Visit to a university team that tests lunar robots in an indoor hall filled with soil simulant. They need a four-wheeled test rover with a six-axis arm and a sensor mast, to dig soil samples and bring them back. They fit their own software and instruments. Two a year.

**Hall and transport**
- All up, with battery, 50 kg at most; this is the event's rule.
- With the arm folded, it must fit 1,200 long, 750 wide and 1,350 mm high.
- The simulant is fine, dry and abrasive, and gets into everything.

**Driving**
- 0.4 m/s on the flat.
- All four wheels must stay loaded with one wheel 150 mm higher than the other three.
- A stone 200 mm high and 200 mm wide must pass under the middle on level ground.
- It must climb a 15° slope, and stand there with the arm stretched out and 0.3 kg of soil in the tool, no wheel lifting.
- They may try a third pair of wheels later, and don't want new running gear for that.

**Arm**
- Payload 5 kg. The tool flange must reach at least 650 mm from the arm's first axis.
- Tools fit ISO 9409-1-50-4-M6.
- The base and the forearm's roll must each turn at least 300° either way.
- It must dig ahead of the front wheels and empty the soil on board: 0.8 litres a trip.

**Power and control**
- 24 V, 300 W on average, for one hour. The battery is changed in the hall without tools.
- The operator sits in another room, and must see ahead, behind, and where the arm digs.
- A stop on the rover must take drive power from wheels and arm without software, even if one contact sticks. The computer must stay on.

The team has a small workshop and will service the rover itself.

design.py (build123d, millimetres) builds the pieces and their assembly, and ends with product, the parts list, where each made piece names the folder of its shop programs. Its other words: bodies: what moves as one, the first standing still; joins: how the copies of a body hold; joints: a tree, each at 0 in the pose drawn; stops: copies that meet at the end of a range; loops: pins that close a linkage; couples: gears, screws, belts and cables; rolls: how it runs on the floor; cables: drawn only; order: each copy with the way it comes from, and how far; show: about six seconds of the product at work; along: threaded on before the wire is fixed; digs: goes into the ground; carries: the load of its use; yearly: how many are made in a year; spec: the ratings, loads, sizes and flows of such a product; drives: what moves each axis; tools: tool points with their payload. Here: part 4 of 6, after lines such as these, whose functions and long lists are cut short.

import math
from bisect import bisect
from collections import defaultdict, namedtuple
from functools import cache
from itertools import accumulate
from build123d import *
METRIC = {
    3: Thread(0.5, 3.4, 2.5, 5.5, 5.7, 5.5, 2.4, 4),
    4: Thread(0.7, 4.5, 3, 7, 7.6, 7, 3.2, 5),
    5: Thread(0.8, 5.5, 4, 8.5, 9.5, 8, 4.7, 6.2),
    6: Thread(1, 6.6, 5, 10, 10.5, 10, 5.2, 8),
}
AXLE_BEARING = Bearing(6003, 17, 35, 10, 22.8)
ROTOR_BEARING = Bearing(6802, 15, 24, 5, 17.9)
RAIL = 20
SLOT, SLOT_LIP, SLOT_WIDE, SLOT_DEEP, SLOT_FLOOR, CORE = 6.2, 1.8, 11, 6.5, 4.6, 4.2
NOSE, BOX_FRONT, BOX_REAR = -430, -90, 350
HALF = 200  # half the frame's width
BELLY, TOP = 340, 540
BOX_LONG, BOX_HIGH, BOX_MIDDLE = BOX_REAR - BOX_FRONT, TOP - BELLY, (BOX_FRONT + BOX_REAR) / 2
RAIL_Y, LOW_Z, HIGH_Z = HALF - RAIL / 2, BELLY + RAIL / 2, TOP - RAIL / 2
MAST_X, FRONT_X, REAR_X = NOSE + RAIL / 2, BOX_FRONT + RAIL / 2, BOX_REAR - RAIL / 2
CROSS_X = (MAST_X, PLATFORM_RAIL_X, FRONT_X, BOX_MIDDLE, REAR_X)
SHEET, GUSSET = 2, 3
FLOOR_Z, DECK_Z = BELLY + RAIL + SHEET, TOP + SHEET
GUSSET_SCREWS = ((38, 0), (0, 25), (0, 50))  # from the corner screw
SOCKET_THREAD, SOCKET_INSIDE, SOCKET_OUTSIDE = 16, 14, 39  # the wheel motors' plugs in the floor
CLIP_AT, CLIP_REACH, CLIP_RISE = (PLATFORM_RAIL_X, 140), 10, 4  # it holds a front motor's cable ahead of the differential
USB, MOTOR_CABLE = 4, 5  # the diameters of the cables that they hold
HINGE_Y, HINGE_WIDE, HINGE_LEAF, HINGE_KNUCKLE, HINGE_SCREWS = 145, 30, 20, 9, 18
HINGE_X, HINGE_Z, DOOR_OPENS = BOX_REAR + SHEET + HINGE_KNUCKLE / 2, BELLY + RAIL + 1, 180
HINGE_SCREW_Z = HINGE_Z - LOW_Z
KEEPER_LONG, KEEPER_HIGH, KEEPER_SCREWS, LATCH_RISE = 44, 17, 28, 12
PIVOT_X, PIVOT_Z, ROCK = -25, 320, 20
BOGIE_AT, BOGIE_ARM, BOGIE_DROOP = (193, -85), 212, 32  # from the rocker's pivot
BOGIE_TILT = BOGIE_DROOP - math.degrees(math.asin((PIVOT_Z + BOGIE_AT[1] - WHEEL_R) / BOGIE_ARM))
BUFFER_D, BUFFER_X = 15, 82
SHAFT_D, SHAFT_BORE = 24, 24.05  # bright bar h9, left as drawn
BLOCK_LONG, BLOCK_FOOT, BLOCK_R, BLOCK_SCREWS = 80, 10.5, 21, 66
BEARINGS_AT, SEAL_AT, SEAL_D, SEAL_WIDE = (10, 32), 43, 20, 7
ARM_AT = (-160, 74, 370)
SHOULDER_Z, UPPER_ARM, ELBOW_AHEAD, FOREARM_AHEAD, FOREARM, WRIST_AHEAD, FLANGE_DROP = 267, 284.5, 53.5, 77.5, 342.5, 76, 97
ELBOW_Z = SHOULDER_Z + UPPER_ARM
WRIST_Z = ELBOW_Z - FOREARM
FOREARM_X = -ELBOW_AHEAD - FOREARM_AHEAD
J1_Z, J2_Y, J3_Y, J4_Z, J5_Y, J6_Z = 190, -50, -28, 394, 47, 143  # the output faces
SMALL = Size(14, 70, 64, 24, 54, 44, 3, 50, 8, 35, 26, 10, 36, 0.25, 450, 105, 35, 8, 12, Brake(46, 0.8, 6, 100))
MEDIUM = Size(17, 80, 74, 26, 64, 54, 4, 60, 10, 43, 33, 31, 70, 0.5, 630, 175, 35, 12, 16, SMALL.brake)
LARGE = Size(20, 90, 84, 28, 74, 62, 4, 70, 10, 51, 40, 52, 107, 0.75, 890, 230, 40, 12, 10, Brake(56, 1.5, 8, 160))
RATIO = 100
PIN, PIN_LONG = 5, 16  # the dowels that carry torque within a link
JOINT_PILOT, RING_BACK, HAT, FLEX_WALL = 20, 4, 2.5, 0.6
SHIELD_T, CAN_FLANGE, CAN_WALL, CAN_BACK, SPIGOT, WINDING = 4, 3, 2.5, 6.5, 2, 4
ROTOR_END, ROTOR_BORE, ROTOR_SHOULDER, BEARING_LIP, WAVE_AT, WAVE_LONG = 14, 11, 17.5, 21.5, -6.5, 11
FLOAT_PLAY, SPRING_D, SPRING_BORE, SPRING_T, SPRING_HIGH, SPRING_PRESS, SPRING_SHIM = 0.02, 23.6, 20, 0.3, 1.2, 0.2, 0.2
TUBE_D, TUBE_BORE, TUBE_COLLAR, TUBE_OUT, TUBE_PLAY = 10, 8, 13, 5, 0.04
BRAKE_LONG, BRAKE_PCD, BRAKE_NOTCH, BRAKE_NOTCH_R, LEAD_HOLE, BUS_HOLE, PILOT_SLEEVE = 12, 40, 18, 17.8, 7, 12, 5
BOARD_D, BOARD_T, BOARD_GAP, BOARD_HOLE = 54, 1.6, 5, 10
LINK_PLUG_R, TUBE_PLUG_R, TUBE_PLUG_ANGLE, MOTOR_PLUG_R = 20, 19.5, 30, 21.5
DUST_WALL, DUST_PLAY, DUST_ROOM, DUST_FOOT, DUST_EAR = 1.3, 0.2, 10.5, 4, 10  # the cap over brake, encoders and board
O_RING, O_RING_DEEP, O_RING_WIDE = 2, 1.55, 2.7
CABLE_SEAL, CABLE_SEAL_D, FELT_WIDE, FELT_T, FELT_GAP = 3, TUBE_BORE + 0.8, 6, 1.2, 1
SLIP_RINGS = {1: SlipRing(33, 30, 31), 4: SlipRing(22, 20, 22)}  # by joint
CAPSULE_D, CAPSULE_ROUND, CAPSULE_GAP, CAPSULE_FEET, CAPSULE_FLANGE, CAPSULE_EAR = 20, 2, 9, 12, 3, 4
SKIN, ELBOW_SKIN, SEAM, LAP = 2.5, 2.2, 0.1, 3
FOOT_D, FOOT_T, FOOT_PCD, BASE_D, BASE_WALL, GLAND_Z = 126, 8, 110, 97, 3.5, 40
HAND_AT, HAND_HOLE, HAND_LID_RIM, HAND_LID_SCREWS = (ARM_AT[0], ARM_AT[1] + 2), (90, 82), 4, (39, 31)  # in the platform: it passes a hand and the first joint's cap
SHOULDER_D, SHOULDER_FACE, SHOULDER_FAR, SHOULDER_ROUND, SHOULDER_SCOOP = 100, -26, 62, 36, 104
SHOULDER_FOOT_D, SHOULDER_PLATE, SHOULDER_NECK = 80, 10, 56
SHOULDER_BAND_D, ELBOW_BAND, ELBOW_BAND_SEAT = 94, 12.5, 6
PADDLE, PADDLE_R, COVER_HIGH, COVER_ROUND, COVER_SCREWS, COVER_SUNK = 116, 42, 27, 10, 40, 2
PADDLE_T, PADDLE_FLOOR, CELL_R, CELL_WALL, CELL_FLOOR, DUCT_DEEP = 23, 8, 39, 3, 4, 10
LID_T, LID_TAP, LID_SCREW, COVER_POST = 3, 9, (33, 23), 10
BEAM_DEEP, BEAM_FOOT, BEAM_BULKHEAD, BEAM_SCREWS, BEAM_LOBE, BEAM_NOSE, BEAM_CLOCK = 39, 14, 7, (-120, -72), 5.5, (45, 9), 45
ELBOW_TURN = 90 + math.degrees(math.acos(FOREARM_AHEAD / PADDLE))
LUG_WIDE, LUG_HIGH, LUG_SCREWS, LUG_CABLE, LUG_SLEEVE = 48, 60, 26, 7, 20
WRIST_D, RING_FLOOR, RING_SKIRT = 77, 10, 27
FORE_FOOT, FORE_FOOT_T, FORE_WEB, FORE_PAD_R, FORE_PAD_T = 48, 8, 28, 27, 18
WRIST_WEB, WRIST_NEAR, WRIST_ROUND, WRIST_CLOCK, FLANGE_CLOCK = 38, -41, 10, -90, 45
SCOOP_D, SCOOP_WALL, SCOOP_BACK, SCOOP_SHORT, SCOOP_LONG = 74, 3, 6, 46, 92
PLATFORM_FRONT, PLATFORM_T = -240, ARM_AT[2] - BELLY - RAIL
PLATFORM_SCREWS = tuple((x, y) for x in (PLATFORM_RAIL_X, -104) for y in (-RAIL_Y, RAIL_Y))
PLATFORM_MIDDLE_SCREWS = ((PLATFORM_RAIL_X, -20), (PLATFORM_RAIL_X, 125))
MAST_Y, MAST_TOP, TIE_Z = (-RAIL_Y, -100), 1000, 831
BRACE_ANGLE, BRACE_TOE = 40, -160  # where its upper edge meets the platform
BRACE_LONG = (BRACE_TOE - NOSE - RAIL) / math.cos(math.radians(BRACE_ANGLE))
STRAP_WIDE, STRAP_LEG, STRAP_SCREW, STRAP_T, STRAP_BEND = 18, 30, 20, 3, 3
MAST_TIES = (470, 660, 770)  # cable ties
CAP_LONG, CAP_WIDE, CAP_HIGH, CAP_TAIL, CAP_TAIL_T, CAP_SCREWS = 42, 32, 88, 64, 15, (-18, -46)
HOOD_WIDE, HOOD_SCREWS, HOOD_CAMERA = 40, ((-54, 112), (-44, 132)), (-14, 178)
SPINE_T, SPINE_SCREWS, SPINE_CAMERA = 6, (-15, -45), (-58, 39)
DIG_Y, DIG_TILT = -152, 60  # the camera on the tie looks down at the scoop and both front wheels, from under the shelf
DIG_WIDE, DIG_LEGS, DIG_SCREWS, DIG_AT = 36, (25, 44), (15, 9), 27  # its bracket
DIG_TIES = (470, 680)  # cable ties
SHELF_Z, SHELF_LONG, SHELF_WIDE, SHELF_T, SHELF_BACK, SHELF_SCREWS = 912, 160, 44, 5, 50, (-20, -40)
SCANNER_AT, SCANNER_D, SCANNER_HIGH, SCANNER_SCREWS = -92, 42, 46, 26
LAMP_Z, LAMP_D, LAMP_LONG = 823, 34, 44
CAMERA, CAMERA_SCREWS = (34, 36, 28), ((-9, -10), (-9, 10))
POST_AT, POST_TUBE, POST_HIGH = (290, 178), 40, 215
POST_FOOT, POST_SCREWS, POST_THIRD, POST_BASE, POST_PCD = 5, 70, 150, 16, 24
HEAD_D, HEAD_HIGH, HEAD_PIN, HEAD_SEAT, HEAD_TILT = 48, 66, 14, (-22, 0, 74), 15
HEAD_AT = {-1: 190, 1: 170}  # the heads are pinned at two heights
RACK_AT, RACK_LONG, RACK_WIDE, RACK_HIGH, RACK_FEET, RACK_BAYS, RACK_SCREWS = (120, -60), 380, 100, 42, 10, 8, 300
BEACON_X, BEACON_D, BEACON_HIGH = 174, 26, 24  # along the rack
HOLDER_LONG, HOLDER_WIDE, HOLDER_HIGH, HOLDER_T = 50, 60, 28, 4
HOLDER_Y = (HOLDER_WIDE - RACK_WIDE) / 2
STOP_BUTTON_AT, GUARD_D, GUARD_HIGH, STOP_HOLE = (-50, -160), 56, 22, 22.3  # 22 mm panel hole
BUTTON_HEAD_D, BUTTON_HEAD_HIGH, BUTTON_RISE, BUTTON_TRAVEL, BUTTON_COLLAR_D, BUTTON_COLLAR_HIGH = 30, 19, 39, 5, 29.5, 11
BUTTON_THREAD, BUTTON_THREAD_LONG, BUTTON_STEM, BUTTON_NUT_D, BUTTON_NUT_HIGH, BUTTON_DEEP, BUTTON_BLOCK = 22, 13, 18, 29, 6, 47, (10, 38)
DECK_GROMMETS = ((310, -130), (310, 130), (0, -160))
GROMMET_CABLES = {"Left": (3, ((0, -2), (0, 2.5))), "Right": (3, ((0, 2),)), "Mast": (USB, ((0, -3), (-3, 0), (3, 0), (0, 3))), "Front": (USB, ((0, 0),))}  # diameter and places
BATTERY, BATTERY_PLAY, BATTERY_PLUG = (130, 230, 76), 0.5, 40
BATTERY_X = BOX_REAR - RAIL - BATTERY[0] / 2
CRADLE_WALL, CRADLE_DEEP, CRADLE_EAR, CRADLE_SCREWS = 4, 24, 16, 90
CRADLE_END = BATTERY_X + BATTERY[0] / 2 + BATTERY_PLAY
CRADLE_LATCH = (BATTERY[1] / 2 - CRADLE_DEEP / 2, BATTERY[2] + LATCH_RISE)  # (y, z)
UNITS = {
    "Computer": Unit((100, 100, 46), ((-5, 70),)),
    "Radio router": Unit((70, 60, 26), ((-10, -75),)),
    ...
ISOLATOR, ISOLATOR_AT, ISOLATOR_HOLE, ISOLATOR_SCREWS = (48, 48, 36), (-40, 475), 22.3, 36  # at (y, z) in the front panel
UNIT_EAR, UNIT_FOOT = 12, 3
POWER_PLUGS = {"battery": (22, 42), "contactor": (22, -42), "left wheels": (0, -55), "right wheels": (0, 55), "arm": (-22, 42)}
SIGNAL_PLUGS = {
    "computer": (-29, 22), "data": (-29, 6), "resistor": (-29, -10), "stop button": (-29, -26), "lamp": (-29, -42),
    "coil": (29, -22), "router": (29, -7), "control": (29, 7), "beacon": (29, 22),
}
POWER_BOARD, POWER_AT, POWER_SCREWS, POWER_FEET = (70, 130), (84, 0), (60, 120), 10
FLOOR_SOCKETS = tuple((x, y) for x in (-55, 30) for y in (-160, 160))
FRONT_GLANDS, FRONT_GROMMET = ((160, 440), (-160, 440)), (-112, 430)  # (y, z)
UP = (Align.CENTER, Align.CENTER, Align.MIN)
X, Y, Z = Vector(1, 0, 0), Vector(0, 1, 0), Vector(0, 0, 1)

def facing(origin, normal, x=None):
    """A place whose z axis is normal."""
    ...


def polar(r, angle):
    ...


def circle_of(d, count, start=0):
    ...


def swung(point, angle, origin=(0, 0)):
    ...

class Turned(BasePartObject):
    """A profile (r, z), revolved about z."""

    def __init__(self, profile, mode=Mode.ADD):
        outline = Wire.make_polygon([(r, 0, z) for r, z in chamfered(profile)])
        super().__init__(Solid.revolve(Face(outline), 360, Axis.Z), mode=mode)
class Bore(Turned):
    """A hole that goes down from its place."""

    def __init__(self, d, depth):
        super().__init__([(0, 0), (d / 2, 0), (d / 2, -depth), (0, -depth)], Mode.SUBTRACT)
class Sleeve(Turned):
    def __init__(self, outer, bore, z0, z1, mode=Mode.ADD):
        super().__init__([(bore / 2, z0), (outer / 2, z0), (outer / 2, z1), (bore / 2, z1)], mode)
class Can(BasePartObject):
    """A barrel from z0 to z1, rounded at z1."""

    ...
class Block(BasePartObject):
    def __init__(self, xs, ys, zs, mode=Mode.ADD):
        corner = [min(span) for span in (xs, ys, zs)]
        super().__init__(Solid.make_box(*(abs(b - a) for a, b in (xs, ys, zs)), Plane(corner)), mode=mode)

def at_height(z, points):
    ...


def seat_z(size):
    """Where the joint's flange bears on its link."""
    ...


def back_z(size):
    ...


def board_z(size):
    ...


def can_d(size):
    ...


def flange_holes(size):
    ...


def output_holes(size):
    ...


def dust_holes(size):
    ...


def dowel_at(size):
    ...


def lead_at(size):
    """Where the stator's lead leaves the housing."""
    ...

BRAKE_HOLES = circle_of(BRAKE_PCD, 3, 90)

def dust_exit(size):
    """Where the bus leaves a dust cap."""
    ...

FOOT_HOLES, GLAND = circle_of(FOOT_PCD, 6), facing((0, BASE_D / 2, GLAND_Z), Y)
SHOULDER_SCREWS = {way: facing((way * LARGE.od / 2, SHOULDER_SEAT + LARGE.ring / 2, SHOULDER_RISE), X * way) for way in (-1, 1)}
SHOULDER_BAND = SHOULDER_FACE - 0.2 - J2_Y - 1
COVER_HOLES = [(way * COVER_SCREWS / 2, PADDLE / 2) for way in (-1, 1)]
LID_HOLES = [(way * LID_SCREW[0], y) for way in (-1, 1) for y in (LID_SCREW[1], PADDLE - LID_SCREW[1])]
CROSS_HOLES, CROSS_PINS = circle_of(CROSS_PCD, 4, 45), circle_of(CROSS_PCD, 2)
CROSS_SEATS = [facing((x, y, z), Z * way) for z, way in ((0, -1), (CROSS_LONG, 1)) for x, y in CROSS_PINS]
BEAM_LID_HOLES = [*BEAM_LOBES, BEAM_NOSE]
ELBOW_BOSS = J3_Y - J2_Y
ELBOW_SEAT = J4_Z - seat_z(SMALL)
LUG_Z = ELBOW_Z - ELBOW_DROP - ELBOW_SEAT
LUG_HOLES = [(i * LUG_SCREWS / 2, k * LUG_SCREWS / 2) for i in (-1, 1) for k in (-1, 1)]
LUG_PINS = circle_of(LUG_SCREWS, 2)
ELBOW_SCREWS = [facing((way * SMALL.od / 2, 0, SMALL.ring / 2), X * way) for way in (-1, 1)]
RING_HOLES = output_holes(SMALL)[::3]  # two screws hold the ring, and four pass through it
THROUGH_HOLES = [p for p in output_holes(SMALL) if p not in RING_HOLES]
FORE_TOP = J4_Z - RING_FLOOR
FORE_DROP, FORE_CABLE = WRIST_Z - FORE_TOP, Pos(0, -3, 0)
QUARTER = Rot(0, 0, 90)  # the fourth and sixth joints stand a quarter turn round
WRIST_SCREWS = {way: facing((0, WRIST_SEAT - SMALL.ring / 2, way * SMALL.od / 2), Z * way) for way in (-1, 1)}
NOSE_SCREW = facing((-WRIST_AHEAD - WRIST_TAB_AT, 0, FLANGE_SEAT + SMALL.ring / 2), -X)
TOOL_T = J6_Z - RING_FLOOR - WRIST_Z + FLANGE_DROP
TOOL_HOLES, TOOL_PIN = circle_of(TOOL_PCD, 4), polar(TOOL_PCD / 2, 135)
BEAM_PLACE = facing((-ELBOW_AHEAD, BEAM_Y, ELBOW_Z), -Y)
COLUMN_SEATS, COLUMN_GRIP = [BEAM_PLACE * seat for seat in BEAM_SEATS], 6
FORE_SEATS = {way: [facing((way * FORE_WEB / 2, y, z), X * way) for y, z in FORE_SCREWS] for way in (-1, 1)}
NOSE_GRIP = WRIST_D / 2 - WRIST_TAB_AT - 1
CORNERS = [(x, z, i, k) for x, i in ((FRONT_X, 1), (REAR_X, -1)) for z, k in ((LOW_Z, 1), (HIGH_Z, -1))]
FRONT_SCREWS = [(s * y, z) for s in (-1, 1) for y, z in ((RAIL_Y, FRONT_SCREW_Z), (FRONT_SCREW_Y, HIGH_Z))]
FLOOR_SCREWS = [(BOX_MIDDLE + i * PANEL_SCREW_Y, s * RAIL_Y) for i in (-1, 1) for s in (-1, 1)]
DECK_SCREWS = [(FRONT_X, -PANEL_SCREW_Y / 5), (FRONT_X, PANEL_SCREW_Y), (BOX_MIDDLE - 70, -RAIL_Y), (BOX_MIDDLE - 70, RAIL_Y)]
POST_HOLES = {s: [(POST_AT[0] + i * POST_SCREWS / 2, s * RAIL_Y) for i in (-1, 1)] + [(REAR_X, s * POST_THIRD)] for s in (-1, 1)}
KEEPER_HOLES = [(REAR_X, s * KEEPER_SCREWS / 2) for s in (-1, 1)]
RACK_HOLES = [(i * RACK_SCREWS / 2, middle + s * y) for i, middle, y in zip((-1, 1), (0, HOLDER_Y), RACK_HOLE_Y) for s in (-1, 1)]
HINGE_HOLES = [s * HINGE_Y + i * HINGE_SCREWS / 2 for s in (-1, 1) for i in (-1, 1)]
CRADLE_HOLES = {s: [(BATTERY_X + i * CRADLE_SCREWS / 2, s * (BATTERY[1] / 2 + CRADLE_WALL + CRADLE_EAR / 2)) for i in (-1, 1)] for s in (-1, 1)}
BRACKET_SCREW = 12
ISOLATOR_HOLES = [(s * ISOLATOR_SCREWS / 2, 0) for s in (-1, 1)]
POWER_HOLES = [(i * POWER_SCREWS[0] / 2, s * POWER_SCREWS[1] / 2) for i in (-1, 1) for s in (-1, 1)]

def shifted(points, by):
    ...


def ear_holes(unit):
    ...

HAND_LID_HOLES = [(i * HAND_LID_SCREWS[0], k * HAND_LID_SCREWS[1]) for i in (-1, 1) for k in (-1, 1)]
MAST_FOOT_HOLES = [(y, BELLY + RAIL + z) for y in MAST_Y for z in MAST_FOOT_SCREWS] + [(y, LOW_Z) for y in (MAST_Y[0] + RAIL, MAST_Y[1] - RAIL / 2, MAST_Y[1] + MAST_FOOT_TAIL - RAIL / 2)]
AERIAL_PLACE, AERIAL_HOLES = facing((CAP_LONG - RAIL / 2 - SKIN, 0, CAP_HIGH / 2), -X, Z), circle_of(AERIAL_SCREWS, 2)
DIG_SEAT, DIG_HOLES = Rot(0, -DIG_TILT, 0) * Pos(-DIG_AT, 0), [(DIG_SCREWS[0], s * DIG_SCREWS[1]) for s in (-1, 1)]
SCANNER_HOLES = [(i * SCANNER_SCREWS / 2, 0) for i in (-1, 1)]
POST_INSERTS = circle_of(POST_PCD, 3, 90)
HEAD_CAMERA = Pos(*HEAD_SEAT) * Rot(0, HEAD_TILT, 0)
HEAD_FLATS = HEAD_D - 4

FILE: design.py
def make_battery_isolator():
    """Its case lies behind the panel, at z > 0, and its key stands out in front."""
    with BuildPart() as switch:
        Box(*ISOLATOR, align=UP)
        fillet(switch.edges().filter_by(Axis.Z), 4)
        Can(22, 0, -8, 1)
        Block((-3, 3), (-10, 10), (-24, -8))
        with at_height(8, ISOLATOR_HOLES):
            Bore(4, 8)
    return switch.part


def make_unit(name):
    """A cased unit with two screw ears."""
    unit = UNITS[name]
    with BuildPart() as case:
        Box(*unit.size, align=UP)
        fillet(case.edges().filter_by(Axis.Z), 4)
        Box(20, unit.size[1] + 2 * UNIT_EAR, UNIT_FOOT, align=UP)
        with at_height(UNIT_FOOT, ear_holes(unit)):
            Bore(METRIC[4].clear, UNIT_FOOT)
    return case.part


def make_stop_button_body():
    """z = 0 is the face that bears on the panel."""
    with BuildPart() as body:
        Can(BUTTON_COLLAR_D, 0, BUTTON_COLLAR_HIGH, 1.2)
        Sleeve(BUTTON_THREAD, 0, -BUTTON_THREAD_LONG, 0)
        Sleeve(BUTTON_STEM + 0.3, 0, BUTTON_COLLAR_HIGH - BUTTON_TRAVEL - 1, BUTTON_COLLAR_HIGH, Mode.SUBTRACT)
    return body.part


def make_stop_button_head():
    with BuildPart() as head:
        Can(BUTTON_HEAD_D, BUTTON_RISE - BUTTON_HEAD_HIGH, BUTTON_RISE, BUTTON_HEAD_HIGH / 2)
        fillet(head.edges().group_by(Axis.Z)[0], 1.5)
        Sleeve(BUTTON_STEM, 0, BUTTON_COLLAR_HIGH - 0.8, BUTTON_RISE - BUTTON_HEAD_HIGH)
    return head.part


def make_stop_button_nut():
    with BuildPart() as nut:
        Sleeve(BUTTON_NUT_D, BUTTON_THREAD, -SHEET - BUTTON_NUT_HIGH, -SHEET)
        with Locations(*circle_of(BUTTON_NUT_D, 12)):
            Bore(3, BUTTON_THREAD_LONG)
    return nut.part


def make_stop_button_contacts():
    """Two contact blocks on a coupling, with a screw terminal at each end."""
    wide, long = BUTTON_BLOCK
    coupling = -BUTTON_THREAD_LONG - 6
    with BuildPart() as contacts:
        Block(*[(-BUTTON_COLLAR_D / 2, BUTTON_COLLAR_D / 2)] * 2, (coupling, -BUTTON_THREAD_LONG))
        fillet(contacts.edges().filter_by(Axis.Z), 2)
        with GridLocations(wide, 0, 2, 1):
            Block((0.15 - wide / 2, wide / 2 - 0.15), (-long / 2, long / 2), (-BUTTON_DEEP, coupling))
        with GridLocations(wide, long - 10, 2, 2):
            Sleeve(6.5, 5.5, -BUTTON_DEEP, 3 - BUTTON_DEEP, Mode.SUBTRACT)
    return contacts.part


def make_shaft_seal():
    """z = 0 is the air side, with the dust lip."""
    r, seat = SEAL_D / 2, AXLE_BEARING.outer / 2
    with BuildPart() as seal:
        Turned([
            (r + 1.5, 0), (seat, 0, 0.5), (seat, SEAL_WIDE, 0.5), (seat - 2, SEAL_WIDE), (seat - 2, 2), (r + 2, 2), (r + 2.5, SEAL_WIDE - 0.5),
            (r + 1.5, SEAL_WIDE - 0.5), (r, SEAL_WIDE - 2), (r + 1.4, 1.3), (r, 0.7), (r, 0.3),
        ])
    return seal.part


# ================================================================ Where each copy goes, and in what order
places, bodies, joins, order, joints, slot_nuts = defaultdict(list), defaultdict(list, frame=[]), [], [], [], {}
FASTENERS = {}
SIDES = {-1: "left", 1: "right"}


def fit(piece, place, body="frame"):
    places[piece].append(place)
    bodies[body].append(copy := f"{piece}-{len(places[piece])}")
    return copy


def axis_of(place):
    return (place * Pos(0, 0, 1)).position - place.position


def rounded(v):
    return [round(c, 4) + 0.0 for c in v]


def put(steps, copies, way=None, travel=60):
    copies = [copies] if isinstance(copies, str) else list(copies)
    steps.append({"put": copies, **({"from": rounded(way), "travel": travel} if way else {})})
    return copies[0] if len(copies) == 1 else copies


def put_group(steps, name, inner, way, travel):
    steps.append({"group": name, "steps": inner})
    put(steps, "@" + name, way, travel)


def screw(steps, kind, m, length, spots, body="frame"):
    """Screws, each along the z axis of its place; those that point one way go in together."""
    piece = f"{HEAD_NAMES[kind]} screw M{m}x{length}"
    FASTENERS[piece] = f"{kind} M{m}x{length}"
    ways = defaultdict(list)
    for place in spots:
        ways[tuple(rounded(axis_of(place)))].append(fit(piece, place, body))
    for way, copies in ways.items():
        put(steps, copies, Vector(way), length + 2)
    return sum(ways.values(), [])


def bolt(steps, m, length, faces, grip, body="frame"):
    """Button screws through a sheet at these places on its face, with nuts behind it."""
    put(steps, [fit(f"Lock nut M{m}", face * facing((0, 0, -SHEET), -Z), body) for face in faces], -axis_of(faces[0]), 8)
    return screw(steps, BUTTON, m, length, [face * Pos(0, 0, grip) for face in faces], body)


def on(place, points, z=0):
    return [place * Pos(x, y, z) for x, y in points]


CAP, BUTTON, SUNK = "ISO4762", "ISO7380", "ISO10642"
HEAD_NAMES = {CAP: "Cap", BUTTON: "Button", SUNK: "Countersunk"}


def put_rail(piece, place, length, way, travel=40):
    """A rail goes in with its slot nuts, which are slid in from its end."""
    copy = fit(piece, place)
    slot_nuts[copy] = (place, length, steps := [{"put": [copy]}], [])
    order.append((copy, steps, way, travel))
    return copy


def slot_nut(face):
    """A nut under that place on a rail's face."""
    for place, length, steps, nuts in slot_nuts.values():
        x, y, z = (place.inverse() * face).position
        if 0 < z < length and abs(max(abs(x), abs(y)) - RAIL / 2) < 0.01 and min(abs(x), abs(y)) < 0.01:
            if not nuts:
                steps.append({"put": nuts, "from": rounded(axis_of(place)), "travel": round(length) + 10})
            return nuts.append(fit("Slot nut M5", facing(face.position, axis_of(face), axis_of(place))))
    raise ValueError(f"no slot under {face.position}")


def slot_screws(faces, grip, length):
    for face in faces:
        slot_nut(face)
    return screw(order, BUTTON, 5, length, [face * Pos(0, 0, grip) for face in faces])


def core_screws(faces):
    """Each goes through a rail's counterbore into the end of the rail behind it."""
    screw(order, BUTTON, 5, 30, [face * Pos(0, 0, -SLOT_DEEP) for face in faces])


def hinge(name, base, moves, at, axis, **more):
    joints.append({"name": name, "type": "hinge", "on": base, "moves": moves, "at": rounded(at), "axis": rounded(axis), **more})


def bearing(steps, size, place, fixed, turning, housing, way):
    """A ball bearing: its outer ring pressed into the housing, if one is named, and its inner ring on what turns."""
    outer, inner = fit(f"Bearing {size.code} outer ring", place, fixed), fit(f"Bearing {size.code} inner ring", place, turning)
    put(steps, [outer, inner], way, 70)
    if housing:
        joins.append([outer, housing, "press"])
    return inner


def press(steps, piece, spots, host, body="frame", travel=25):
    """Pins, inserts or sleeves, each pushed into the host from the side that its z axis points to."""
    for place in spots:
        joins.append([put(steps, fit(piece, place, body), axis_of(place), travel), host, "press"])


def put_board(steps, piece, place, plugs, body="frame"):
    """A circuit board with the connectors that are soldered to it."""
    board = put(inner := [], fit(piece, place, body))
    for connector, at in plugs:
        joins.append([put(inner, fit(connector, place * at, body), axis_of(place * at), 10), board, "solder"])
    put_group(steps, board + " fitted", inner, axis_of(place), 30)


# ---- Lower frame and platform
for s in SIDES:
    put_rail("Side rail", facing((NOSE, s * RAIL_Y, LOW_Z), X, Y * s), BOX_REAR - NOSE, Y * s)
    if s < 0:
        for x in CROSS_X:
            put_rail("Cross rail", facing((x, RAIL - HALF, LOW_Z), Y), 2 * (HALF - RAIL), Z)
core_screws([facing((x, s * HALF, LOW_Z), Y * s) for s in SIDES for x in CROSS_X])
put(order, fit("Arm platform", Pos(0, 0, BELLY + RAIL)), Z)
slot_screws(on(Pos(0, 0, BELLY + RAIL), PLATFORM_SCREWS + PLATFORM_MIDDLE_SCREWS), PLATFORM_T, 16)

# ---- Arm
ARM = Pos(*ARM_AT)
Station = namedtuple("Station", "size output clock dowel axis limits")  # clock: the housing is turned so that its plug faces the cable
AXES = {
    1: Station(LARGE, ARM * Pos(0, 0, J1_Z), 0, 8, Z, (-360, 360)),
    2: Station(LARGE, ARM * facing((0, J2_Y, SHOULDER_Z), -Y), 0, 8, -Y, (-118, 120)),
    3: Station(MEDIUM, ARM * facing((-ELBOW_AHEAD, J3_Y, ELBOW_Z), -Y) * Rot(0, 0, ELBOW_TURN), BEAM_CLOCK - ELBOW_TURN, 8, -Y, (-225, 11)),
    4: Station(SMALL, ARM * facing((FOREARM_X, 0, J4_Z), -Z) * QUARTER, 90, 18, -Z, (-360, 360)),
    5: Station(SMALL, ARM * facing((FOREARM_X, J5_Y, WRIST_Z), Y), WRIST_CLOCK, 8, -Y, (-97, 180)),
    6: Station(SMALL, ARM * facing((FOREARM_X - WRIST_AHEAD, 0, J6_Z), -Z) * QUARTER, FLANGE_CLOCK, 18, -Z, (-360, 360)),
}
CASES = {n: axis.output * Rot(0, 0, axis.clock) for n, axis in AXES.items()}
BOARDS = {n: CASES[n] * Pos(0, 0, board_z(axis.size)) * Rot(0, 180, 0) for n, axis in AXES.items()}
LINK_PLUG = Rot(0, 0, 180) * Pos(0, LINK_PLUG_R, BOARD_T)
TUBE_PLUG = Rot(0, 0, TUBE_PLUG_ANGLE + 90) * Pos(0, -TUBE_PLUG_R, BOARD_T)
MOTOR_HEADER = facing((0, -MOTOR_PLUG_R, 0), -Z)
LINKS = ("frame", "shoulder", "upper arm", "elbow", "forearm", "wrist", "flange")
# The ranges are the arm's own: on the rover the controller also keeps it off the deck, the mast and its own base
OPENED = {1: {"J3": -170}, 2: {"J3": -170}, 4: {"J3": -90}, 5: {"J3": -90}}
couples, drives = [], []


def put_slip_ring(steps, n, held, driven):
    """Its turning leads are threaded down the cable tube and its fixed ones plugged in; then it is seated, and the board's screws hold it."""
    ring, place = SLIP_RINGS[n], BOARDS[n] * Pos(0, 0, BOARD_T)
    back = axis_of(place)
    put(steps, [fit(f"Spacer M3x{CAPSULE_FEET}", at, held) for at in on(place, BRAKE_HOLES)], back, 15)
    shaft = fit(f"Slip ring shaft {ring.amps} A", place, driven)
    put(inner := [], [fit(f"Slip ring body {ring.amps} A", place, held), shaft])
    joins.append([put(inner, fit("Slip ring coupling", place, driven), -back, 10), shaft, "glue"])
    put_group(steps, f"slip ring {n}", inner, back, 25)
    screw(steps, CAP, 3, 40, on(place, BRAKE_HOLES, CAPSULE_FEET + CAPSULE_FLANGE), held)


def arm_joint(steps, n):
    """Joint n is built aside with its motor and brake plugged in, then set into its link and screwed down. Its bus is plugged in before the dust cap goes on."""
    (size, output, _, dowel, axis, limits), place, board = AXES[n], CASES[n], BOARDS[n]
    capsule = SLIP_RINGS.get(n)
    longer = capsule.long if capsule else 0
    held, driven = (LINKS[n], LINKS[n - 1]) if n == 5 else (LINKS[n - 1], LINKS[n])
    name, rotor, out, inner = f"J{n}", f"J{n} rotor", axis_of(place), []
    part = lambda piece, body, where=place: fit(f"{piece} size {size.n}", where, body)
    back, rear = place * Pos(0, 0, back_z(size)), place * Pos(0, 0, back_z(size) - BRAKE_LONG)

    housing = put(inner, part("Joint housing", held))
    rear_ring = bearing(inner, ROTOR_BEARING, back * Pos(0, 0, CAN_BACK - ROTOR_BEARING.width), held, rotor, housing, out)
    press(inner, f"Cable sleeve {LEAD_HOLE}x{CAN_BACK}", on(back * Rot(0, 180, 0), [lead_at(size)], -CAN_BACK), housing, held)
    stator = put(inner, part("Stator", held), out)
    shaft = put(bushed := [], part("Rotor shaft", rotor))
    bush = put(bushed, fit("Tube bush", rear, rotor), -out, 10)
    put_group(inner, f"rotor shaft {n}", bushed, out, 70)
    magnets = put(inner, part("Rotor", rotor), out)
    front = place * Pos(0, 0, -size.long - SHIELD_T - SPIGOT)
    front_ring = bearing(inner, ROTOR_BEARING, front, held, rotor, None, out)
    put(inner, fit("Bearing shim", front * Pos(0, 0, ROTOR_BEARING.width), held), out, 25)
    put(inner, fit("Wave spring", front * Pos(0, 0, ROTOR_BEARING.width + SPRING_SHIM), held), out, 25)
    shield = put(inner, part("Bearing shield", held), out)
    wave = put(inner, part("Wave generator", rotor), out)  # pressed home while the shaft's tail stands free for the anvil
    spline = part("Circular spline", driven, output)
    race = put(reducer := [], [part("Output bearing", held), spline])[0]
    pin = put(reducer, fit(f"Dowel 3x{dowel}", output * Pos(*dowel_at(size), -4), driven), out, 10)  # pressed while the circular spline's back lies bare on the anvil
    seal = put(reducer, fit("Wave generator seal", place * Pos(0, 0, WAVE_AT + 1), driven), -out, 30)
    put(reducer, part("Flexspline", held), -out, 30)
    put_group(inner, f"reducer {n}", reducer, out, 60)
    tube = put(inner, part("Cable tube", driven), out, 90)
    disc = fit(f"Brake disc {size.brake.d}", back, rotor)
    put(inner, [fit(f"Brake body {size.brake.d}", back, held), disc], -out)
    motor_ring = put(inner, fit("Motor encoder ring", rear, rotor), -out)
    output_ring = put(inner, fit("Output encoder ring", rear, driven), -out)
    put(inner, [fit("Spacer M3x5", at, held) for at in on(rear, BRAKE_HOLES, -BOARD_GAP)], -out, 10)
    plugs = [("Bus connector", LINK_PLUG), ("Bus connector", TUBE_PLUG), ("Motor connector", MOTOR_HEADER)]
    put_board(inner, "Joint driver board", board, plugs, held)
    if capsule:
        put_slip_ring(inner, n, held, driven)
    else:
        screw(inner, CAP, 3, 25, on(board, BRAKE_HOLES, BOARD_T), held)
    joins.extend([a, b, how] for a, b, how in (
        (stator, housing, "glue"), (magnets, shaft, "glue"), (rear_ring, shaft, "press"), (front_ring, shaft, "press"), (wave, shaft, "press"),
        (disc, shaft, "glue"), (motor_ring, shaft, "glue"), (tube, spline, "glue"), (output_ring, tube, "glue"), (pin, spline, "press"),
        (seal, spline, "press"), (bush, shaft, "press"), (rear_ring, shaft, "glue")))
    put_group(steps, f"joint {n}", inner, out, 90 + longer)
    screw(steps, CAP, 3, size.screw, on(place, flange_holes(size), -RING_BACK), held)

    foot = place * Pos(0, 0, seat_z(size) - size.ring)
    put(steps, fit(f"O-ring {can_d(size)}x{O_RING}", foot * Pos(0, 0, -O_RING_WIDE / 2), held), -out, 45)
    cap = put(steps, part("Tall dust cap" if capsule else "Dust cap", held), -out, 50 + longer)
    screw(steps, BUTTON, 3, 10, [at * Rot(180, 0, 0) for at in on(foot, dust_holes(size), -DUST_FOOT)], held)
    press(steps, "Cable seal", [place * dust_exit(size)], cap, held, 5)
    press(steps, "Cable seal" if capsule else "Cable wiper" if n < 6 else "Tube plug", [output * Pos(0, 0, TUBE_OUT - 1)], tube, driven, 5)
    z, host = (-RING_BACK, race) if n in (3, 5) else (J2_Y - SHOULDER_FACE, shield) if n == 2 else (seat_z(size) + FELT_WIDE, housing)
    steps.append({"put": [felt := part("Felt strip", held, place * Pos(0, 0, z))], "in_place": "wound"})
    joins.append([felt, host, "glue"])

    hinge(name, LINKS[n - 1], LINKS[n], place.position, axis, range=list(limits), **{"after": OPENED[n]} if n in OPENED else {})
    hinge(rotor, held, rotor, place.position, axis * (-1 if n == 5 else 1))
    couples.append({"follows": rotor, "drive": name, "ratio": RATIO + 1, "between": [wave, spline], "unit": True})
    drives.append({"joint": name, "by": [stator, magnets], "rated": size.rated, "peak": size.peak, "speed": 180, "brake": True})
    return output


def closed_box(tray, place, lid, at, holes, out, body):
    """A tray with its lid, which is bonded on and screwed down on the bench."""
    box, middle = put(steps := [], fit(tray, place, body)), on(at, holes, LID_T / 2)
    joins.append([put(steps, fit(lid, at, body), out, 10), box, "glue"])
    screw(steps, BUTTON, 4, 10, [facing(hole.position + out * (LID_T / 2), out) for hole in middle], body)
    return steps


def paddle_cover(place, body):
    cover = put(steps := [], fit("Paddle cover", place * Pos(0, 0, CELL_FLOOR), body))
    press(steps, "Insert M3", [at * Rot(180, 0, 0) for at in on(place, COVER_HOLES, CELL_FLOOR)], cover, body)
    put_group(order, body + " cover", steps, -Y, 30)
    screw(order, BUTTON, 3, 8, [at * Rot(180, 0, 0) for at in on(place, COVER_HOLES, COVER_SUNK)], body)


def shells(steps, pieces, place, axis, seats, grip, length, body):
    for way, piece in zip((-1, 1), pieces):
        put(steps, fit(piece, place, body), axis * way, 70)
    screw(steps, BUTTON, 3, length, [place * seat * Pos(0, 0, grip) for seat in seats], body)


put(steps := [], fit("Arm base", ARM))  # the first joint is fitted and plugged in on the bench, through the base's open foot
put(steps, fit("Cable gland M12", ARM * GLAND), Y, 12)
at = arm_joint(steps, 1)
put_group(order, "arm base", steps, Z, 60)
screw(order, CAP, 5, 16, on(ARM, FOOT_HOLES, FOOT_T))
HAND_LID = Pos(*HAND_AT, BELLY + RAIL - SHEET)
put(order, fit("Hand hole lid", HAND_LID), -Z)
screw(order, BUTTON, 4, 8, [hole * Rot(180, 0, 0) for hole in on(HAND_LID, HAND_LID_HOLES)])

put(order, fit("Shoulder bracket", at, "shoulder"), Z, 20)
screw(order, CAP, 4, 16, on(at, output_holes(LARGE), SHOULDER_PLATE), "shoulder")
upper = arm_joint(order, 2)
shells(order, ("Shoulder shell front", "Shoulder shell rear"), at, X, SHOULDER_SCREWS.values(), 3, 10, "shoulder")
band = put(order, fit("Shoulder band", upper * Pos(0, 0, -SHOULDER_BAND - 1), "shoulder"), -Y, 30)
joins.append([band, "Output bearing size 20-2", "glue"])

put_group(order, "upper arm plate", closed_box("Upper arm plate", upper, "Paddle lid", upper * Pos(0, 0, PADDLE_T), LID_HOLES, -Y, "upper arm"), -Y, 20)
screw(order, CAP, 4, 16, on(upper, output_holes(LARGE), PADDLE_FLOOR), "upper arm")
press(order, f"Cable sleeve {JOINT_PILOT}x{PILOT_SLEEVE}", [upper * Pos(0, 0, PADDLE_FLOOR - PILOT_SLEEVE)], "Upper arm plate-1", "upper arm")
at = ARM * facing((0, J2_Y, SHOULDER_Z + PADDLE), Y)
tube = put(steps := [], fit("Cross tube", at, "upper arm"))
press(steps, "Dowel 5x16", [at * seat * Pos(0, 0, -PIN_LONG / 2) for seat in CROSS_SEATS], tube, "upper arm")
put_group(order, "cross tube", steps, Y, 20)
at = ARM * BEAM_PLACE
put_group(order, "upper arm beam", closed_box("Upper arm beam", at, "Beam lid", at * Pos(0, 0, -BEAM_DEEP - LID_T), BEAM_LID_HOLES, Y, "upper arm"), Y, 20)
screw(order, CAP, 5, 75, on(upper * Pos(0, PADDLE), CROSS_HOLES, PADDLE_FLOOR), "upper arm")
elbow = arm_joint(order, 3)
shells(order, ("Upper arm shell front", "Upper arm shell rear"), ARM, X, COLUMN_SEATS, COLUMN_GRIP, 12, "upper arm")
paddle_cover(upper, "upper arm")

# The arm from the elbow on is built aside.
lower = closed_box("Elbow plate", elbow, "Paddle lid", elbow * Pos(0, 0, ELBOW_BOSS + PADDLE_T), LID_HOLES, -Y, "elbow")
at = ARM * Pos(FOREARM_X, 0, ELBOW_SEAT)
lug, bracket = at * facing((0, J2_Y, LUG_Z), -Y), put(steps := [], fit("Elbow bracket", at, "elbow"))
press(steps, "Dowel 5x16", on(lug, LUG_PINS, -PIN_LONG / 2), bracket, "elbow")
put_group(lower, "elbow bracket", steps, Y, 20)

screw(lower, CAP, 5, 20, on(lug, LUG_HOLES, PADDLE_FLOOR), "elbow")
press(lower, f"Cable sleeve {BUS_HOLE}x{LUG_SLEEVE}", [lug * Pos(0, LUG_CABLE, PADDLE_FLOOR - LUG_SLEEVE)], bracket, "elbow")
ring = arm_joint(lower, 4)
lower.append({"put": [fit("Elbow shell", at, "elbow")], "path": [[0, 0, 58], [0, 90, 90]]})
screw(lower, BUTTON, 3, 8, [at * seat * Pos(0, 0, 2) for seat in ELBOW_SCREWS], "elbow")

put(lower, fit("Joint ring", ring, "forearm"), -Z, 45)
screw(lower, CAP, 3, 12, on(ring, RING_HOLES, RING_FLOOR - 4), "forearm")
FORE = ARM * Pos(FOREARM_X, 0, FORE_TOP)
beam = put(steps := [], fit("Forearm beam", FORE, "forearm"))
press(steps, f"Cable sleeve {BUS_HOLE}x{FORE_FOOT_T}", [FORE * FORE_CABLE * Pos(0, 0, -FORE_FOOT_T)], beam, "forearm")
put_group(lower, "forearm beam", steps, -Z, 20)
screw(lower, CAP, 3, 25, on(ring, THROUGH_HOLES, RING_FLOOR + FORE_FOOT_T), "forearm")

WRIST, steps = ARM * Pos(FOREARM_X, 0, WRIST_Z), []
put(steps, fit("Wrist bracket", WRIST, "wrist"))
pad, flange = arm_joint(steps, 5), arm_joint(steps, 6)
shells(steps, ("Wrist shell lower", "Wrist shell upper"), WRIST, Z, WRIST_SCREWS.values(), 2, 8, "wrist")
screw(steps, BUTTON, 3, 8, [WRIST * NOSE_SCREW * Pos(0, 0, NOSE_GRIP)], "wrist")
put_group(lower, "wrist", steps, -Y, 20)
screw(lower, CAP, 3, 25, on(pad, output_holes(SMALL), FORE_PAD_T), "forearm")
shells(lower, ("Forearm shell front", "Forearm shell rear"), FORE, X, FORE_SEATS[-1] + FORE_SEATS[1], COLUMN_GRIP, 12, "forearm")

put(lower, fit("Joint ring", flange, "flange"), -Z, 45)
screw(lower, CAP, 3, 12, on(flange, RING_HOLES, RING_FLOOR - 4), "flange")
put(lower, fit("Tool flange", flange * Pos(0, 0, RING_FLOOR), "flange"), -Z, 20)
screw(lower, CAP, 3, 25, on(flange, THROUGH_HOLES, RING_FLOOR + FORE_FOOT_T), "flange")
TOOL = flange * Pos(0, 0, RING_FLOOR + TOOL_T)
put(lower, fit("Scoop", TOOL, "flange"), -Z, 10)
put(lower, [fit("Washer M6", at, "flange") for at in on(TOOL, TOOL_HOLES, SCOOP_BACK)], -Z, 100)
screw(lower, CAP, 6, 16, on(TOOL, TOOL_HOLES, SCOOP_BACK + 1.6), "flange")
joins.append([put(lower, fit("Elbow band", elbow * Pos(0, 0, ELBOW_BAND_SEAT - ELBOW_BAND), "elbow"), Y, 10), "Elbow plate-1", "glue"])
put_group(order, "lower arm", lower, -Y, 160)
screw(order, CAP, 4, 16, on(elbow, output_holes(MEDIUM), PADDLE_FLOOR), "elbow")
press(order, f"Cable sleeve {JOINT_PILOT}x{PILOT_SLEEVE}", [elbow * Pos(0, 0, PADDLE_FLOOR - PILOT_SLEEVE)], "Elbow plate-1", "elbow")
paddle_cover(elbow * Pos(0, 0, ELBOW_BOSS), "elbow")

# ---- Floor and what stands on it
FLOOR = Pos(0, 0, FLOOR_Z)


def glands(spots, piece="Cable gland M12", m=12):
    """Cable glands or sockets on the outer face of a sheet, with lock nuts behind it."""
    put(order, [fit(piece, at) for at in spots], axis_of(spots[0]), 16)
    put(order, [fit(f"Gland nut M{m}", at * facing((0, 0, -SHEET), -Z)) for at in spots], -axis_of(spots[0]), 16)


def turn_button(name, place):
    """It hangs down over what it holds, and a wave washer keeps it where it is turned."""
    button = put(order, fit("Turn button", place, name), X)
    washer = put(order, fit("Wave washer M5", place * Pos(0, 0, GUSSET + 0.1)), X)
    put(order, fit("Shoulder screw", place), X)
    hinge(name, "frame", name, place.position, X, holds_by=[washer, button])


put(order, fit("Floor", Pos(0, 0, BELLY + RAIL)), Z, 20)
slot_screws(on(Pos(0, 0, BELLY + RAIL), FLOOR_SCREWS), SHEET, 8)
glands([facing((x, y, BELLY + RAIL), -Z) for x, y in FLOOR_SOCKETS], "Wheel connector", SOCKET_THREAD)
for name, unit in UNITS.items():
    for at in unit.at:
        put(order, fit(name, FLOOR * Pos(*at)), Z)
bolt(order, 4, 12, [spot for unit in UNITS.values() for at in unit.at for spot in on(FLOOR * Pos(*at), ear_holes(unit))], UNIT_FOOT)
POWER = FLOOR * Pos(*POWER_AT, POWER_FEET)
put(order, [fit("Spacer M3x10", at) for at in on(POWER, POWER_HOLES, -POWER_FEET)], Z)
put_board(order, "Power board", POWER, [(kind, Pos(*at, BOARD_T)) for kind, plugs in (("Power connector", POWER_PLUGS), ("Signal connector", SIGNAL_PLUGS)) for at in plugs.values()])
bolt(order, 3, 20, on(FLOOR * Pos(*POWER_AT), POWER_HOLES), POWER_FEET + BOARD_T)
BATTERY_LATCHES = {side: FLOOR * facing((CRADLE_END, s * CRADLE_LATCH[0], CRADLE_LATCH[1]), X) for s, side in SIDES.items()}
for side, at in BATTERY_LATCHES.items():
    cradle = put(steps := [], fit(f"Battery cradle {side}", FLOOR))
    press(steps, "Insert M4", [at], cradle)
    put_group(order, f"{side} cradle", steps, Z, 20)
bolt(order, 4, 12, on(FLOOR, CRADLE_HOLES[-1] + CRADLE_HOLES[1]), CRADLE_WALL)
PLUG = FLOOR * Pos(BATTERY_X + BATTERY_PLUG, 0, BATTERY[2])
put(order, [fit("Battery", FLOOR * Pos(BATTERY_X, 0)), fit("Battery plug", PLUG * Rot(0, 0, 90))], X, 160)
for side, at in BATTERY_LATCHES.items():
    turn_button(f"{side} battery latch", at)


# ---- Upper frame, panels and door
def corner_bracket(at, sheet=0):
    """It joins a level rail, under a sheet if there is one, to an upright."""
    put(order, fit("Corner bracket", at), axis_of(at), 20)
    for face, grip in ((at * Pos(BRACKET_SCREW, 0, -sheet), 3 + sheet), (at * facing((0, 0, BRACKET_SCREW), X), 3)):
        copies = slot_screws([face], grip, grip + 5)
        order[-1] = {"put": copies, "path": [rounded(axis_of(face) * 28), [0, math.copysign(60, at.position.Y), 0]]}


ENDS = ((FRONT_X, 1), (REAR_X, -1))
for s in SIDES:
    for x, i in ENDS:
        put_rail("Pillar", Pos(x, s * RAIL_Y, BELLY + RAIL), BOX_HIGH - 2 * RAIL, Z)
        corner_bracket(facing((x + i * RAIL / 2, s * RAIL_Y, FLOOR_Z), Z, X * i), SHEET)
    put_rail("Top rail", facing((BOX_FRONT, s * RAIL_Y, HIGH_Z), X, Y * s), BOX_LONG, Z)
    for x, i in ENDS:
        corner_bracket(facing((x + i * RAIL / 2, s * RAIL_Y, TOP - RAIL), -Z, X * i))
for x, i in ENDS:
    put_rail("Cross rail", facing((x, RAIL - HALF, HIGH_Z), Y), 2 * (HALF - RAIL), Z)
    core_screws([facing((x, s * HALF, HIGH_Z), Y * s) for s in SIDES])


def flat(s, near, thickness, x=0, z=0, angle=0):
    """A flat piece on side s, drawn in x and z, whose nearer face lies that far from the middle."""
    return facing((x, s * near + (thickness if s > 0 else 0), z), -Y) * Rot(0, 0, angle)


def outward(s, far, x, z, angle=0):
    return facing((x, s * far, z), Y * s) * Rot(0, 0, -s * angle)


for s in SIDES:
    put(order, fit("Side panel", flat(s, HALF, SHEET)), Y * s)
    for x, z, i, k in CORNERS:
        put(order, fit("Gusset", facing((x, s * (HALF + SHEET + GUSSET / 2), z), Y * (-i * k), X * i) * Pos(0, 0, -GUSSET / 2)), Y * s)
    slot_screws([outward(s, HALF, x + i * a, z + k * b) for x, z, i, k in CORNERS for a, b in GUSSET_SCREWS], SHEET + GUSSET, 10)
front_panel = put(order, fit("Front panel", facing((BOX_FRONT - SHEET, 0, 0), X)), Z, 190)
slot_screws([facing((BOX_FRONT, y, z), -X) for y, z in FRONT_SCREWS], SHEET, 8)
glands([facing((BOX_FRONT - SHEET, y, z), -X) for y, z in FRONT_GLANDS])
joins.append([put(order, fit("Front grommet", facing((BOX_FRONT - SHEET, *FRONT_GROMMET), -X)), -X, 5), front_panel, "snap"])
ISOLATOR_PLACE = facing((BOX_FRONT, *ISOLATOR_AT), X)
put(order, fit("Battery isolator", ISOLATOR_PLACE), X, 30)
screw(order, BUTTON, 4, 8, [at * Rot(180, 0, 0) for at in on(ISOLATOR_PLACE, ISOLATOR_HOLES, -SHEET)])

REAR = facing((BOX_REAR, 0, 0), X)
put(order, fit("Sill", REAR), X)
put(steps := [], fit("Door", REAR, "door"))
for s in SIDES:
    at = Pos(HINGE_X, s * HINGE_Y, HINGE_Z)
    put(steps, [fit("Hinge fixed leaf", at), fit("Hinge door leaf", at, "door")], X)
upper_screws = bolt(steps, 4, 10, on(REAR, [(y, HINGE_Z + HINGE_SCREW_Z) for y in HINGE_HOLES], SHEET), 2, "door")
put_group(order, "door", steps, X, 20)
lower_screws = slot_screws(on(REAR, [(y, LOW_Z) for y in HINGE_HOLES]), SHEET + 2, 10)

# ---- Deck, built aside with what is screwed to it
DECK, steps = Pos(0, 0, DECK_Z), []
deck = put(steps, fit("Deck", Pos(0, 0, TOP)))
STOP_BUTTON = DECK * Pos(*STOP_BUTTON_AT, GUSSET)
put(steps, fit("Stop guard", DECK * Pos(*STOP_BUTTON_AT)), Z)
put(steps, [fit("Stop button body", STOP_BUTTON), fit("Stop button head", STOP_BUTTON, "stop button")], Z, 100)
put(steps, fit("Stop button nut", STOP_BUTTON * Pos(0, 0, -GUSSET)), -Z)
put(steps, fit("Stop button contacts", STOP_BUTTON), -Z)
joints.append({"name": "stop button", "type": "slide", "on": "frame", "moves": "stop button", "at": rounded(STOP_BUTTON.position), "axis": [0, 0, -1],
               "range": [0, BUTTON_TRAVEL], "holds_by": ["Stop button head-1", "Stop button body-1"]})
RACK = DECK * Pos(*RACK_AT, RACK_FEET)
put(steps, [fit("Spacer M4x10", at) for at in on(RACK, RACK_HOLES, -RACK_FEET)], Z)
put(steps, fit("Deck rack", RACK), Z)
bolt(steps, 4, 20, on(DECK * Pos(*RACK_AT), RACK_HOLES[:2]), RACK_FEET + SHEET)
put(steps, [fit("Spacer M4x40", at) for at in on(RACK, RACK_HOLES[2:], SHEET)], Z)
HOLDER, inner = RACK * Pos(0, HOLDER_Y, RACK_HIGH), []
BEACON = HOLDER * Pos(BEACON_X, 0, HOLDER_T)
put(inner, fit("Beacon holder", HOLDER))
put(inner, fit("Beacon", BEACON), Z)
screw(inner, BUTTON, 4, 10, [BEACON * facing((0, 0, -HOLDER_T), -Z)])
put_group(steps, "beacon", inner, Z, 40)
put(steps, [fit("Lock nut M4", at * facing((0, 0, -SHEET), -Z)) for at in on(DECK * Pos(*RACK_AT), RACK_HOLES[2:])], -Z, 8)
screw(steps, CAP, 4, 65, on(RACK, RACK_HOLES[2:], RACK_HIGH + HOLDER_T))
put_group(order, "deck", steps, Z, 50)
slot_screws(on(Pos(0, 0, TOP), DECK_SCREWS), SHEET, 8)
joins.extend([put(order, fit(f"{name} grommet", at), Z, 5), deck, "snap"] for name, at in zip(GROMMET_CABLES, on(DECK, DECK_GROMMETS)))
joins.append([put(order, fit("Sample tray", RACK * Pos(0.5 - RACK_LONG / 2, 0, SHEET)), Z), "Deck rack-1", "rests"])

put(order, fit("Latch keeper", DECK * Pos(REAR_X, 0)), Z)
slot_screws(on(Pos(0, 0, TOP), KEEPER_HOLES), SHEET + KEEPER_HIGH, 25)
turn_button("latch", facing((BOX_REAR + SHEET, 0, DECK_Z + LATCH_RISE), X))
hinge("door", "frame", "door", (HINGE_X, 0, HINGE_Z), Y, range=[0, DOOR_OPENS], after={"latch": 90}, holds_by="hand")  # open, it hangs down on the hinges' screw heads


def camera(steps, place, grip, length, turn=0):
    put(steps, fit("Camera", place * Rot(0, 0, turn)), axis_of(place), 30)
    screw(steps, BUTTON, 3, length, [at * Rot(180, 0, 0) for at in on(place, CAMERA_SCREWS, -grip)])


HEADS = {s: DECK * Pos(POST_AT[0], s * POST_AT[1], HEAD_AT[s]) for s in SIDES}
for s, head in HEADS.items():
    base = DECK * Pos(POST_AT[0], s * POST_AT[1]) * Rot(0, 0, 90 - 90 * s)
    post = put(steps := [], fit("Camera post", base))
    press(steps, "Insert M5", [at * Rot(180, 0, 0) for at in on(base, POST_INSERTS, POST_FOOT)], post)
    put(steps, fit(f"Post foot {SIDES[s]}", DECK), -Z)
    screw(steps, SUNK, 5, 16, [at * Rot(180, 0, 0) for at in on(base, POST_INSERTS)])
    put_group(order, f"{SIDES[s]} post", steps, Z, 20)
    slot_screws(on(Pos(0, 0, TOP), POST_HOLES[s]), SHEET + POST_FOOT, 12)
    put(order, fit("Post head", head), Z)
    put(order, fit("Lock nut M4", head * facing((0, HEAD_FLATS / 2, HEAD_PIN), Y)), Y, 10)
    screw(order, CAP, 4, 50, [head * facing((0, -HEAD_FLATS / 2, HEAD_PIN), -Y)])
    camera(order, head * HEAD_CAMERA, 5, 10, 180)  # it looks back and down, for reversing

# ---- Mast
for y, s in zip(MAST_Y, SIDES):
    put_rail("Mast upright", facing((MAST_X, y, BELLY + RAIL), Z, Y * s), MAST_TOP - BELLY - RAIL, Z)
corner_bracket(Pos(MAST_X + RAIL / 2, MAST_Y[0], BELLY + RAIL))
put(order, fit("Mast foot", facing((NOSE - GUSSET, 0, 0), X)), -X)
slot_screws([facing((NOSE, y, z), -X) for y, z in MAST_FOOT_HOLES], GUSSET, 8)
put_rail("Mast tie", facing((MAST_X, MAST_Y[0] + RAIL / 2, TIE_Z), Y), MAST_Y[1] - MAST_Y[0] - RAIL, X, 60)
core_screws([facing((MAST_X, y + s * RAIL / 2, TIE_Z), Y * s) for y, s in zip(MAST_Y, SIDES)])
down, up = Vector(*polar(1, -BRACE_ANGLE)).rotate(Axis.X, 90), Vector(*polar(1, 90 - BRACE_ANGLE)).rotate(Axis.X, 90)
for y in MAST_Y:
    toe = Vector(BRACE_TOE, y, ARM_AT[2])
    brow = toe - down * BRACE_LONG
    put_rail("Mast brace", facing(brow - up * RAIL / 2, down, up), BRACE_LONG, up)
    put(order, fit("Brace foot strap", facing(toe, Z, -X)), up, 20)
    put(order, fit("Brace head strap", facing(brow, X, -Z)), up)
    screw(order, BUTTON, 5, 12, [Pos(toe + Vector(STRAP_SCREW, 0, STRAP_T))])
    slot_screws([facing(toe - down * STRAP_SCREW, up, down), facing(brow + down * STRAP_SCREW, up, down), facing(brow + Z * STRAP_SCREW, X)], STRAP_T, 8)

MAST = Pos(MAST_X, MAST_Y[0], MAST_TOP)
put(order, fit("Mast cap", MAST), X)
slot_screws([MAST * facing((RAIL / 2, 0, z), X) for z in CAP_SCREWS], CAP_TAIL_T, 20)
put(order, fit("Aerial", MAST * AERIAL_PLACE), -X)
screw(order, BUTTON, 3, 8, [at * Rot(180, 0, 0) for at in on(MAST * AERIAL_PLACE, AERIAL_HOLES, -SKIN)])
SPINE, steps = MAST * facing((0, RAIL / 2, 0), -Y), []
put(steps, fit("Mast hood", SPINE))
put(steps, fit("Camera", SPINE * Pos(*HOOD_CAMERA, SKIN)), Vector(-1, 0, 0.17).normalized(), 70)
screw(steps, BUTTON, 3, 8, [at * Rot(180, 0, 0) for at in on(SPINE * Pos(*HOOD_CAMERA), CAMERA_SCREWS)])
put(steps, [fit("Lock nut M4", at) for at in on(SPINE, HOOD_SCREWS, SKIN)], -X, 40)
put(steps, fit("Mast spine", SPINE * Pos(0, 0, -SPINE_T)), Y)
screw(steps, BUTTON, 4, 16, [at * Rot(180, 0, 0) for at in on(SPINE, HOOD_SCREWS, -SPINE_T)])
LOWER_CAMERA = SPINE * Pos(*SPINE_CAMERA, -SPINE_T) * Rot(180, 0, 0)
camera(steps, LOWER_CAMERA, SPINE_T, 10)
put_group(order, "mast head", steps, -X, 80)
slot_screws([MAST * facing((0, RAIL / 2, z), Y) for z in SPINE_SCREWS], SPINE_T, 12)
SHELF = Pos(NOSE, MAST_Y[0], SHELF_Z)
put(order, fit("Mast shelf", SHELF), -X)
slot_screws([SHELF * facing((0, 0, z), -X) for z in SHELF_SCREWS], SHELF_T, 10)
put(order, fit("Laser scanner", SHELF * Pos(SCANNER_AT, 0)), -Y)
screw(order, BUTTON, 3, 10, [at * Rot(180, 0, 0) for at in on(SHELF * Pos(SCANNER_AT, 0), SCANNER_HOLES, -SHELF_T)])
LAMP = facing((NOSE, MAST_Y[0], LAMP_Z), -X)
slot_nut(LAMP)
put(order, fit("Work lamp", LAMP), -X, 10)
DIG_BRACKET = Pos(MAST_X - DIG_SCREWS[0], DIG_Y, TIE_Z - RAIL / 2)
put(steps := [], fit("Camera bracket", DIG_BRACKET))
camera(steps, DIG_CAMERA := DIG_BRACKET * DIG_SEAT, STRAP_T, 8)
put_group(order, "dig camera", steps, -Z, 20)
copies = slot_screws([hole * Rot(180, 0, 0) for hole in on(DIG_BRACKET, DIG_HOLES)], STRAP_T, 8)
order[-1] = {"put": copies, "path": [[0, 0, -80], [-120, 0, 0]]}


def cable_tie(piece, place, host, body="frame"):
    order.append({"put": [copy := fit(piece, place, body)], "in_place": "tied"})
    joins.append([copy, host, "tie"])


for k, (y, ties) in enumerate(zip(MAST_Y, (MAST_TIES, DIG_TIES))):
    for z in ties:
        cable_tie("Mast cable tie", Pos(MAST_X, y - USB / 2, z) * Rot(0, 0, 90), f"Mast upright-{k + 1}")

# ---- Pivot shaft and rockers
steps = []
put(steps, fit("Pivot shaft", facing((PIVOT_X, 0, PIVOT_Z), Y)))
for s in SIDES:
    put(steps, fit("Pivot block", flat(s, HALF - RAIL, RAIL, PIVOT_X, PIVOT_Z)), Y * s, 70)
put(steps, [fit("Set screw M6x10", facing((PIVOT_X, s * RAIL_Y, PIVOT_Z - SHAFT_D / 2 - 10), -Z)) for s in SIDES], -Z, 12)
put_group(order, "pivot", steps, -Z, 40)
slot_screws([facing((PIVOT_X + i * BLOCK_SCREWS / 2, s * RAIL_Y, BELLY), -Z) for s in SIDES for i in (-1, 1)], BLOCK_FOOT, 16)
for s in SIDES:
    for i in (-1, 1):
        slot_nut(at := facing((PIVOT_X + i * BUFFER_X, s * RAIL_Y, BELLY), -Z))
        put(order, fit("Rubber buffer", at), -Z, 10)
    put(order, fit("Cable clip", at := facing((CLIP_AT[0], s * CLIP_AT[1], BELLY), -Z, -X * s)), -Z, 10)
    slot_screws([at], SHEET, 8)

PIVOT = (PIVOT_X, PIVOT_Z)
BOGIE = swung(BOGIE_AT, 0, PIVOT)
on_rocker = lambda points: shifted(points, PIVOT)
on_tilted = lambda points: [swung(p, BOGIE_TILT, BOGIE) for p in points]
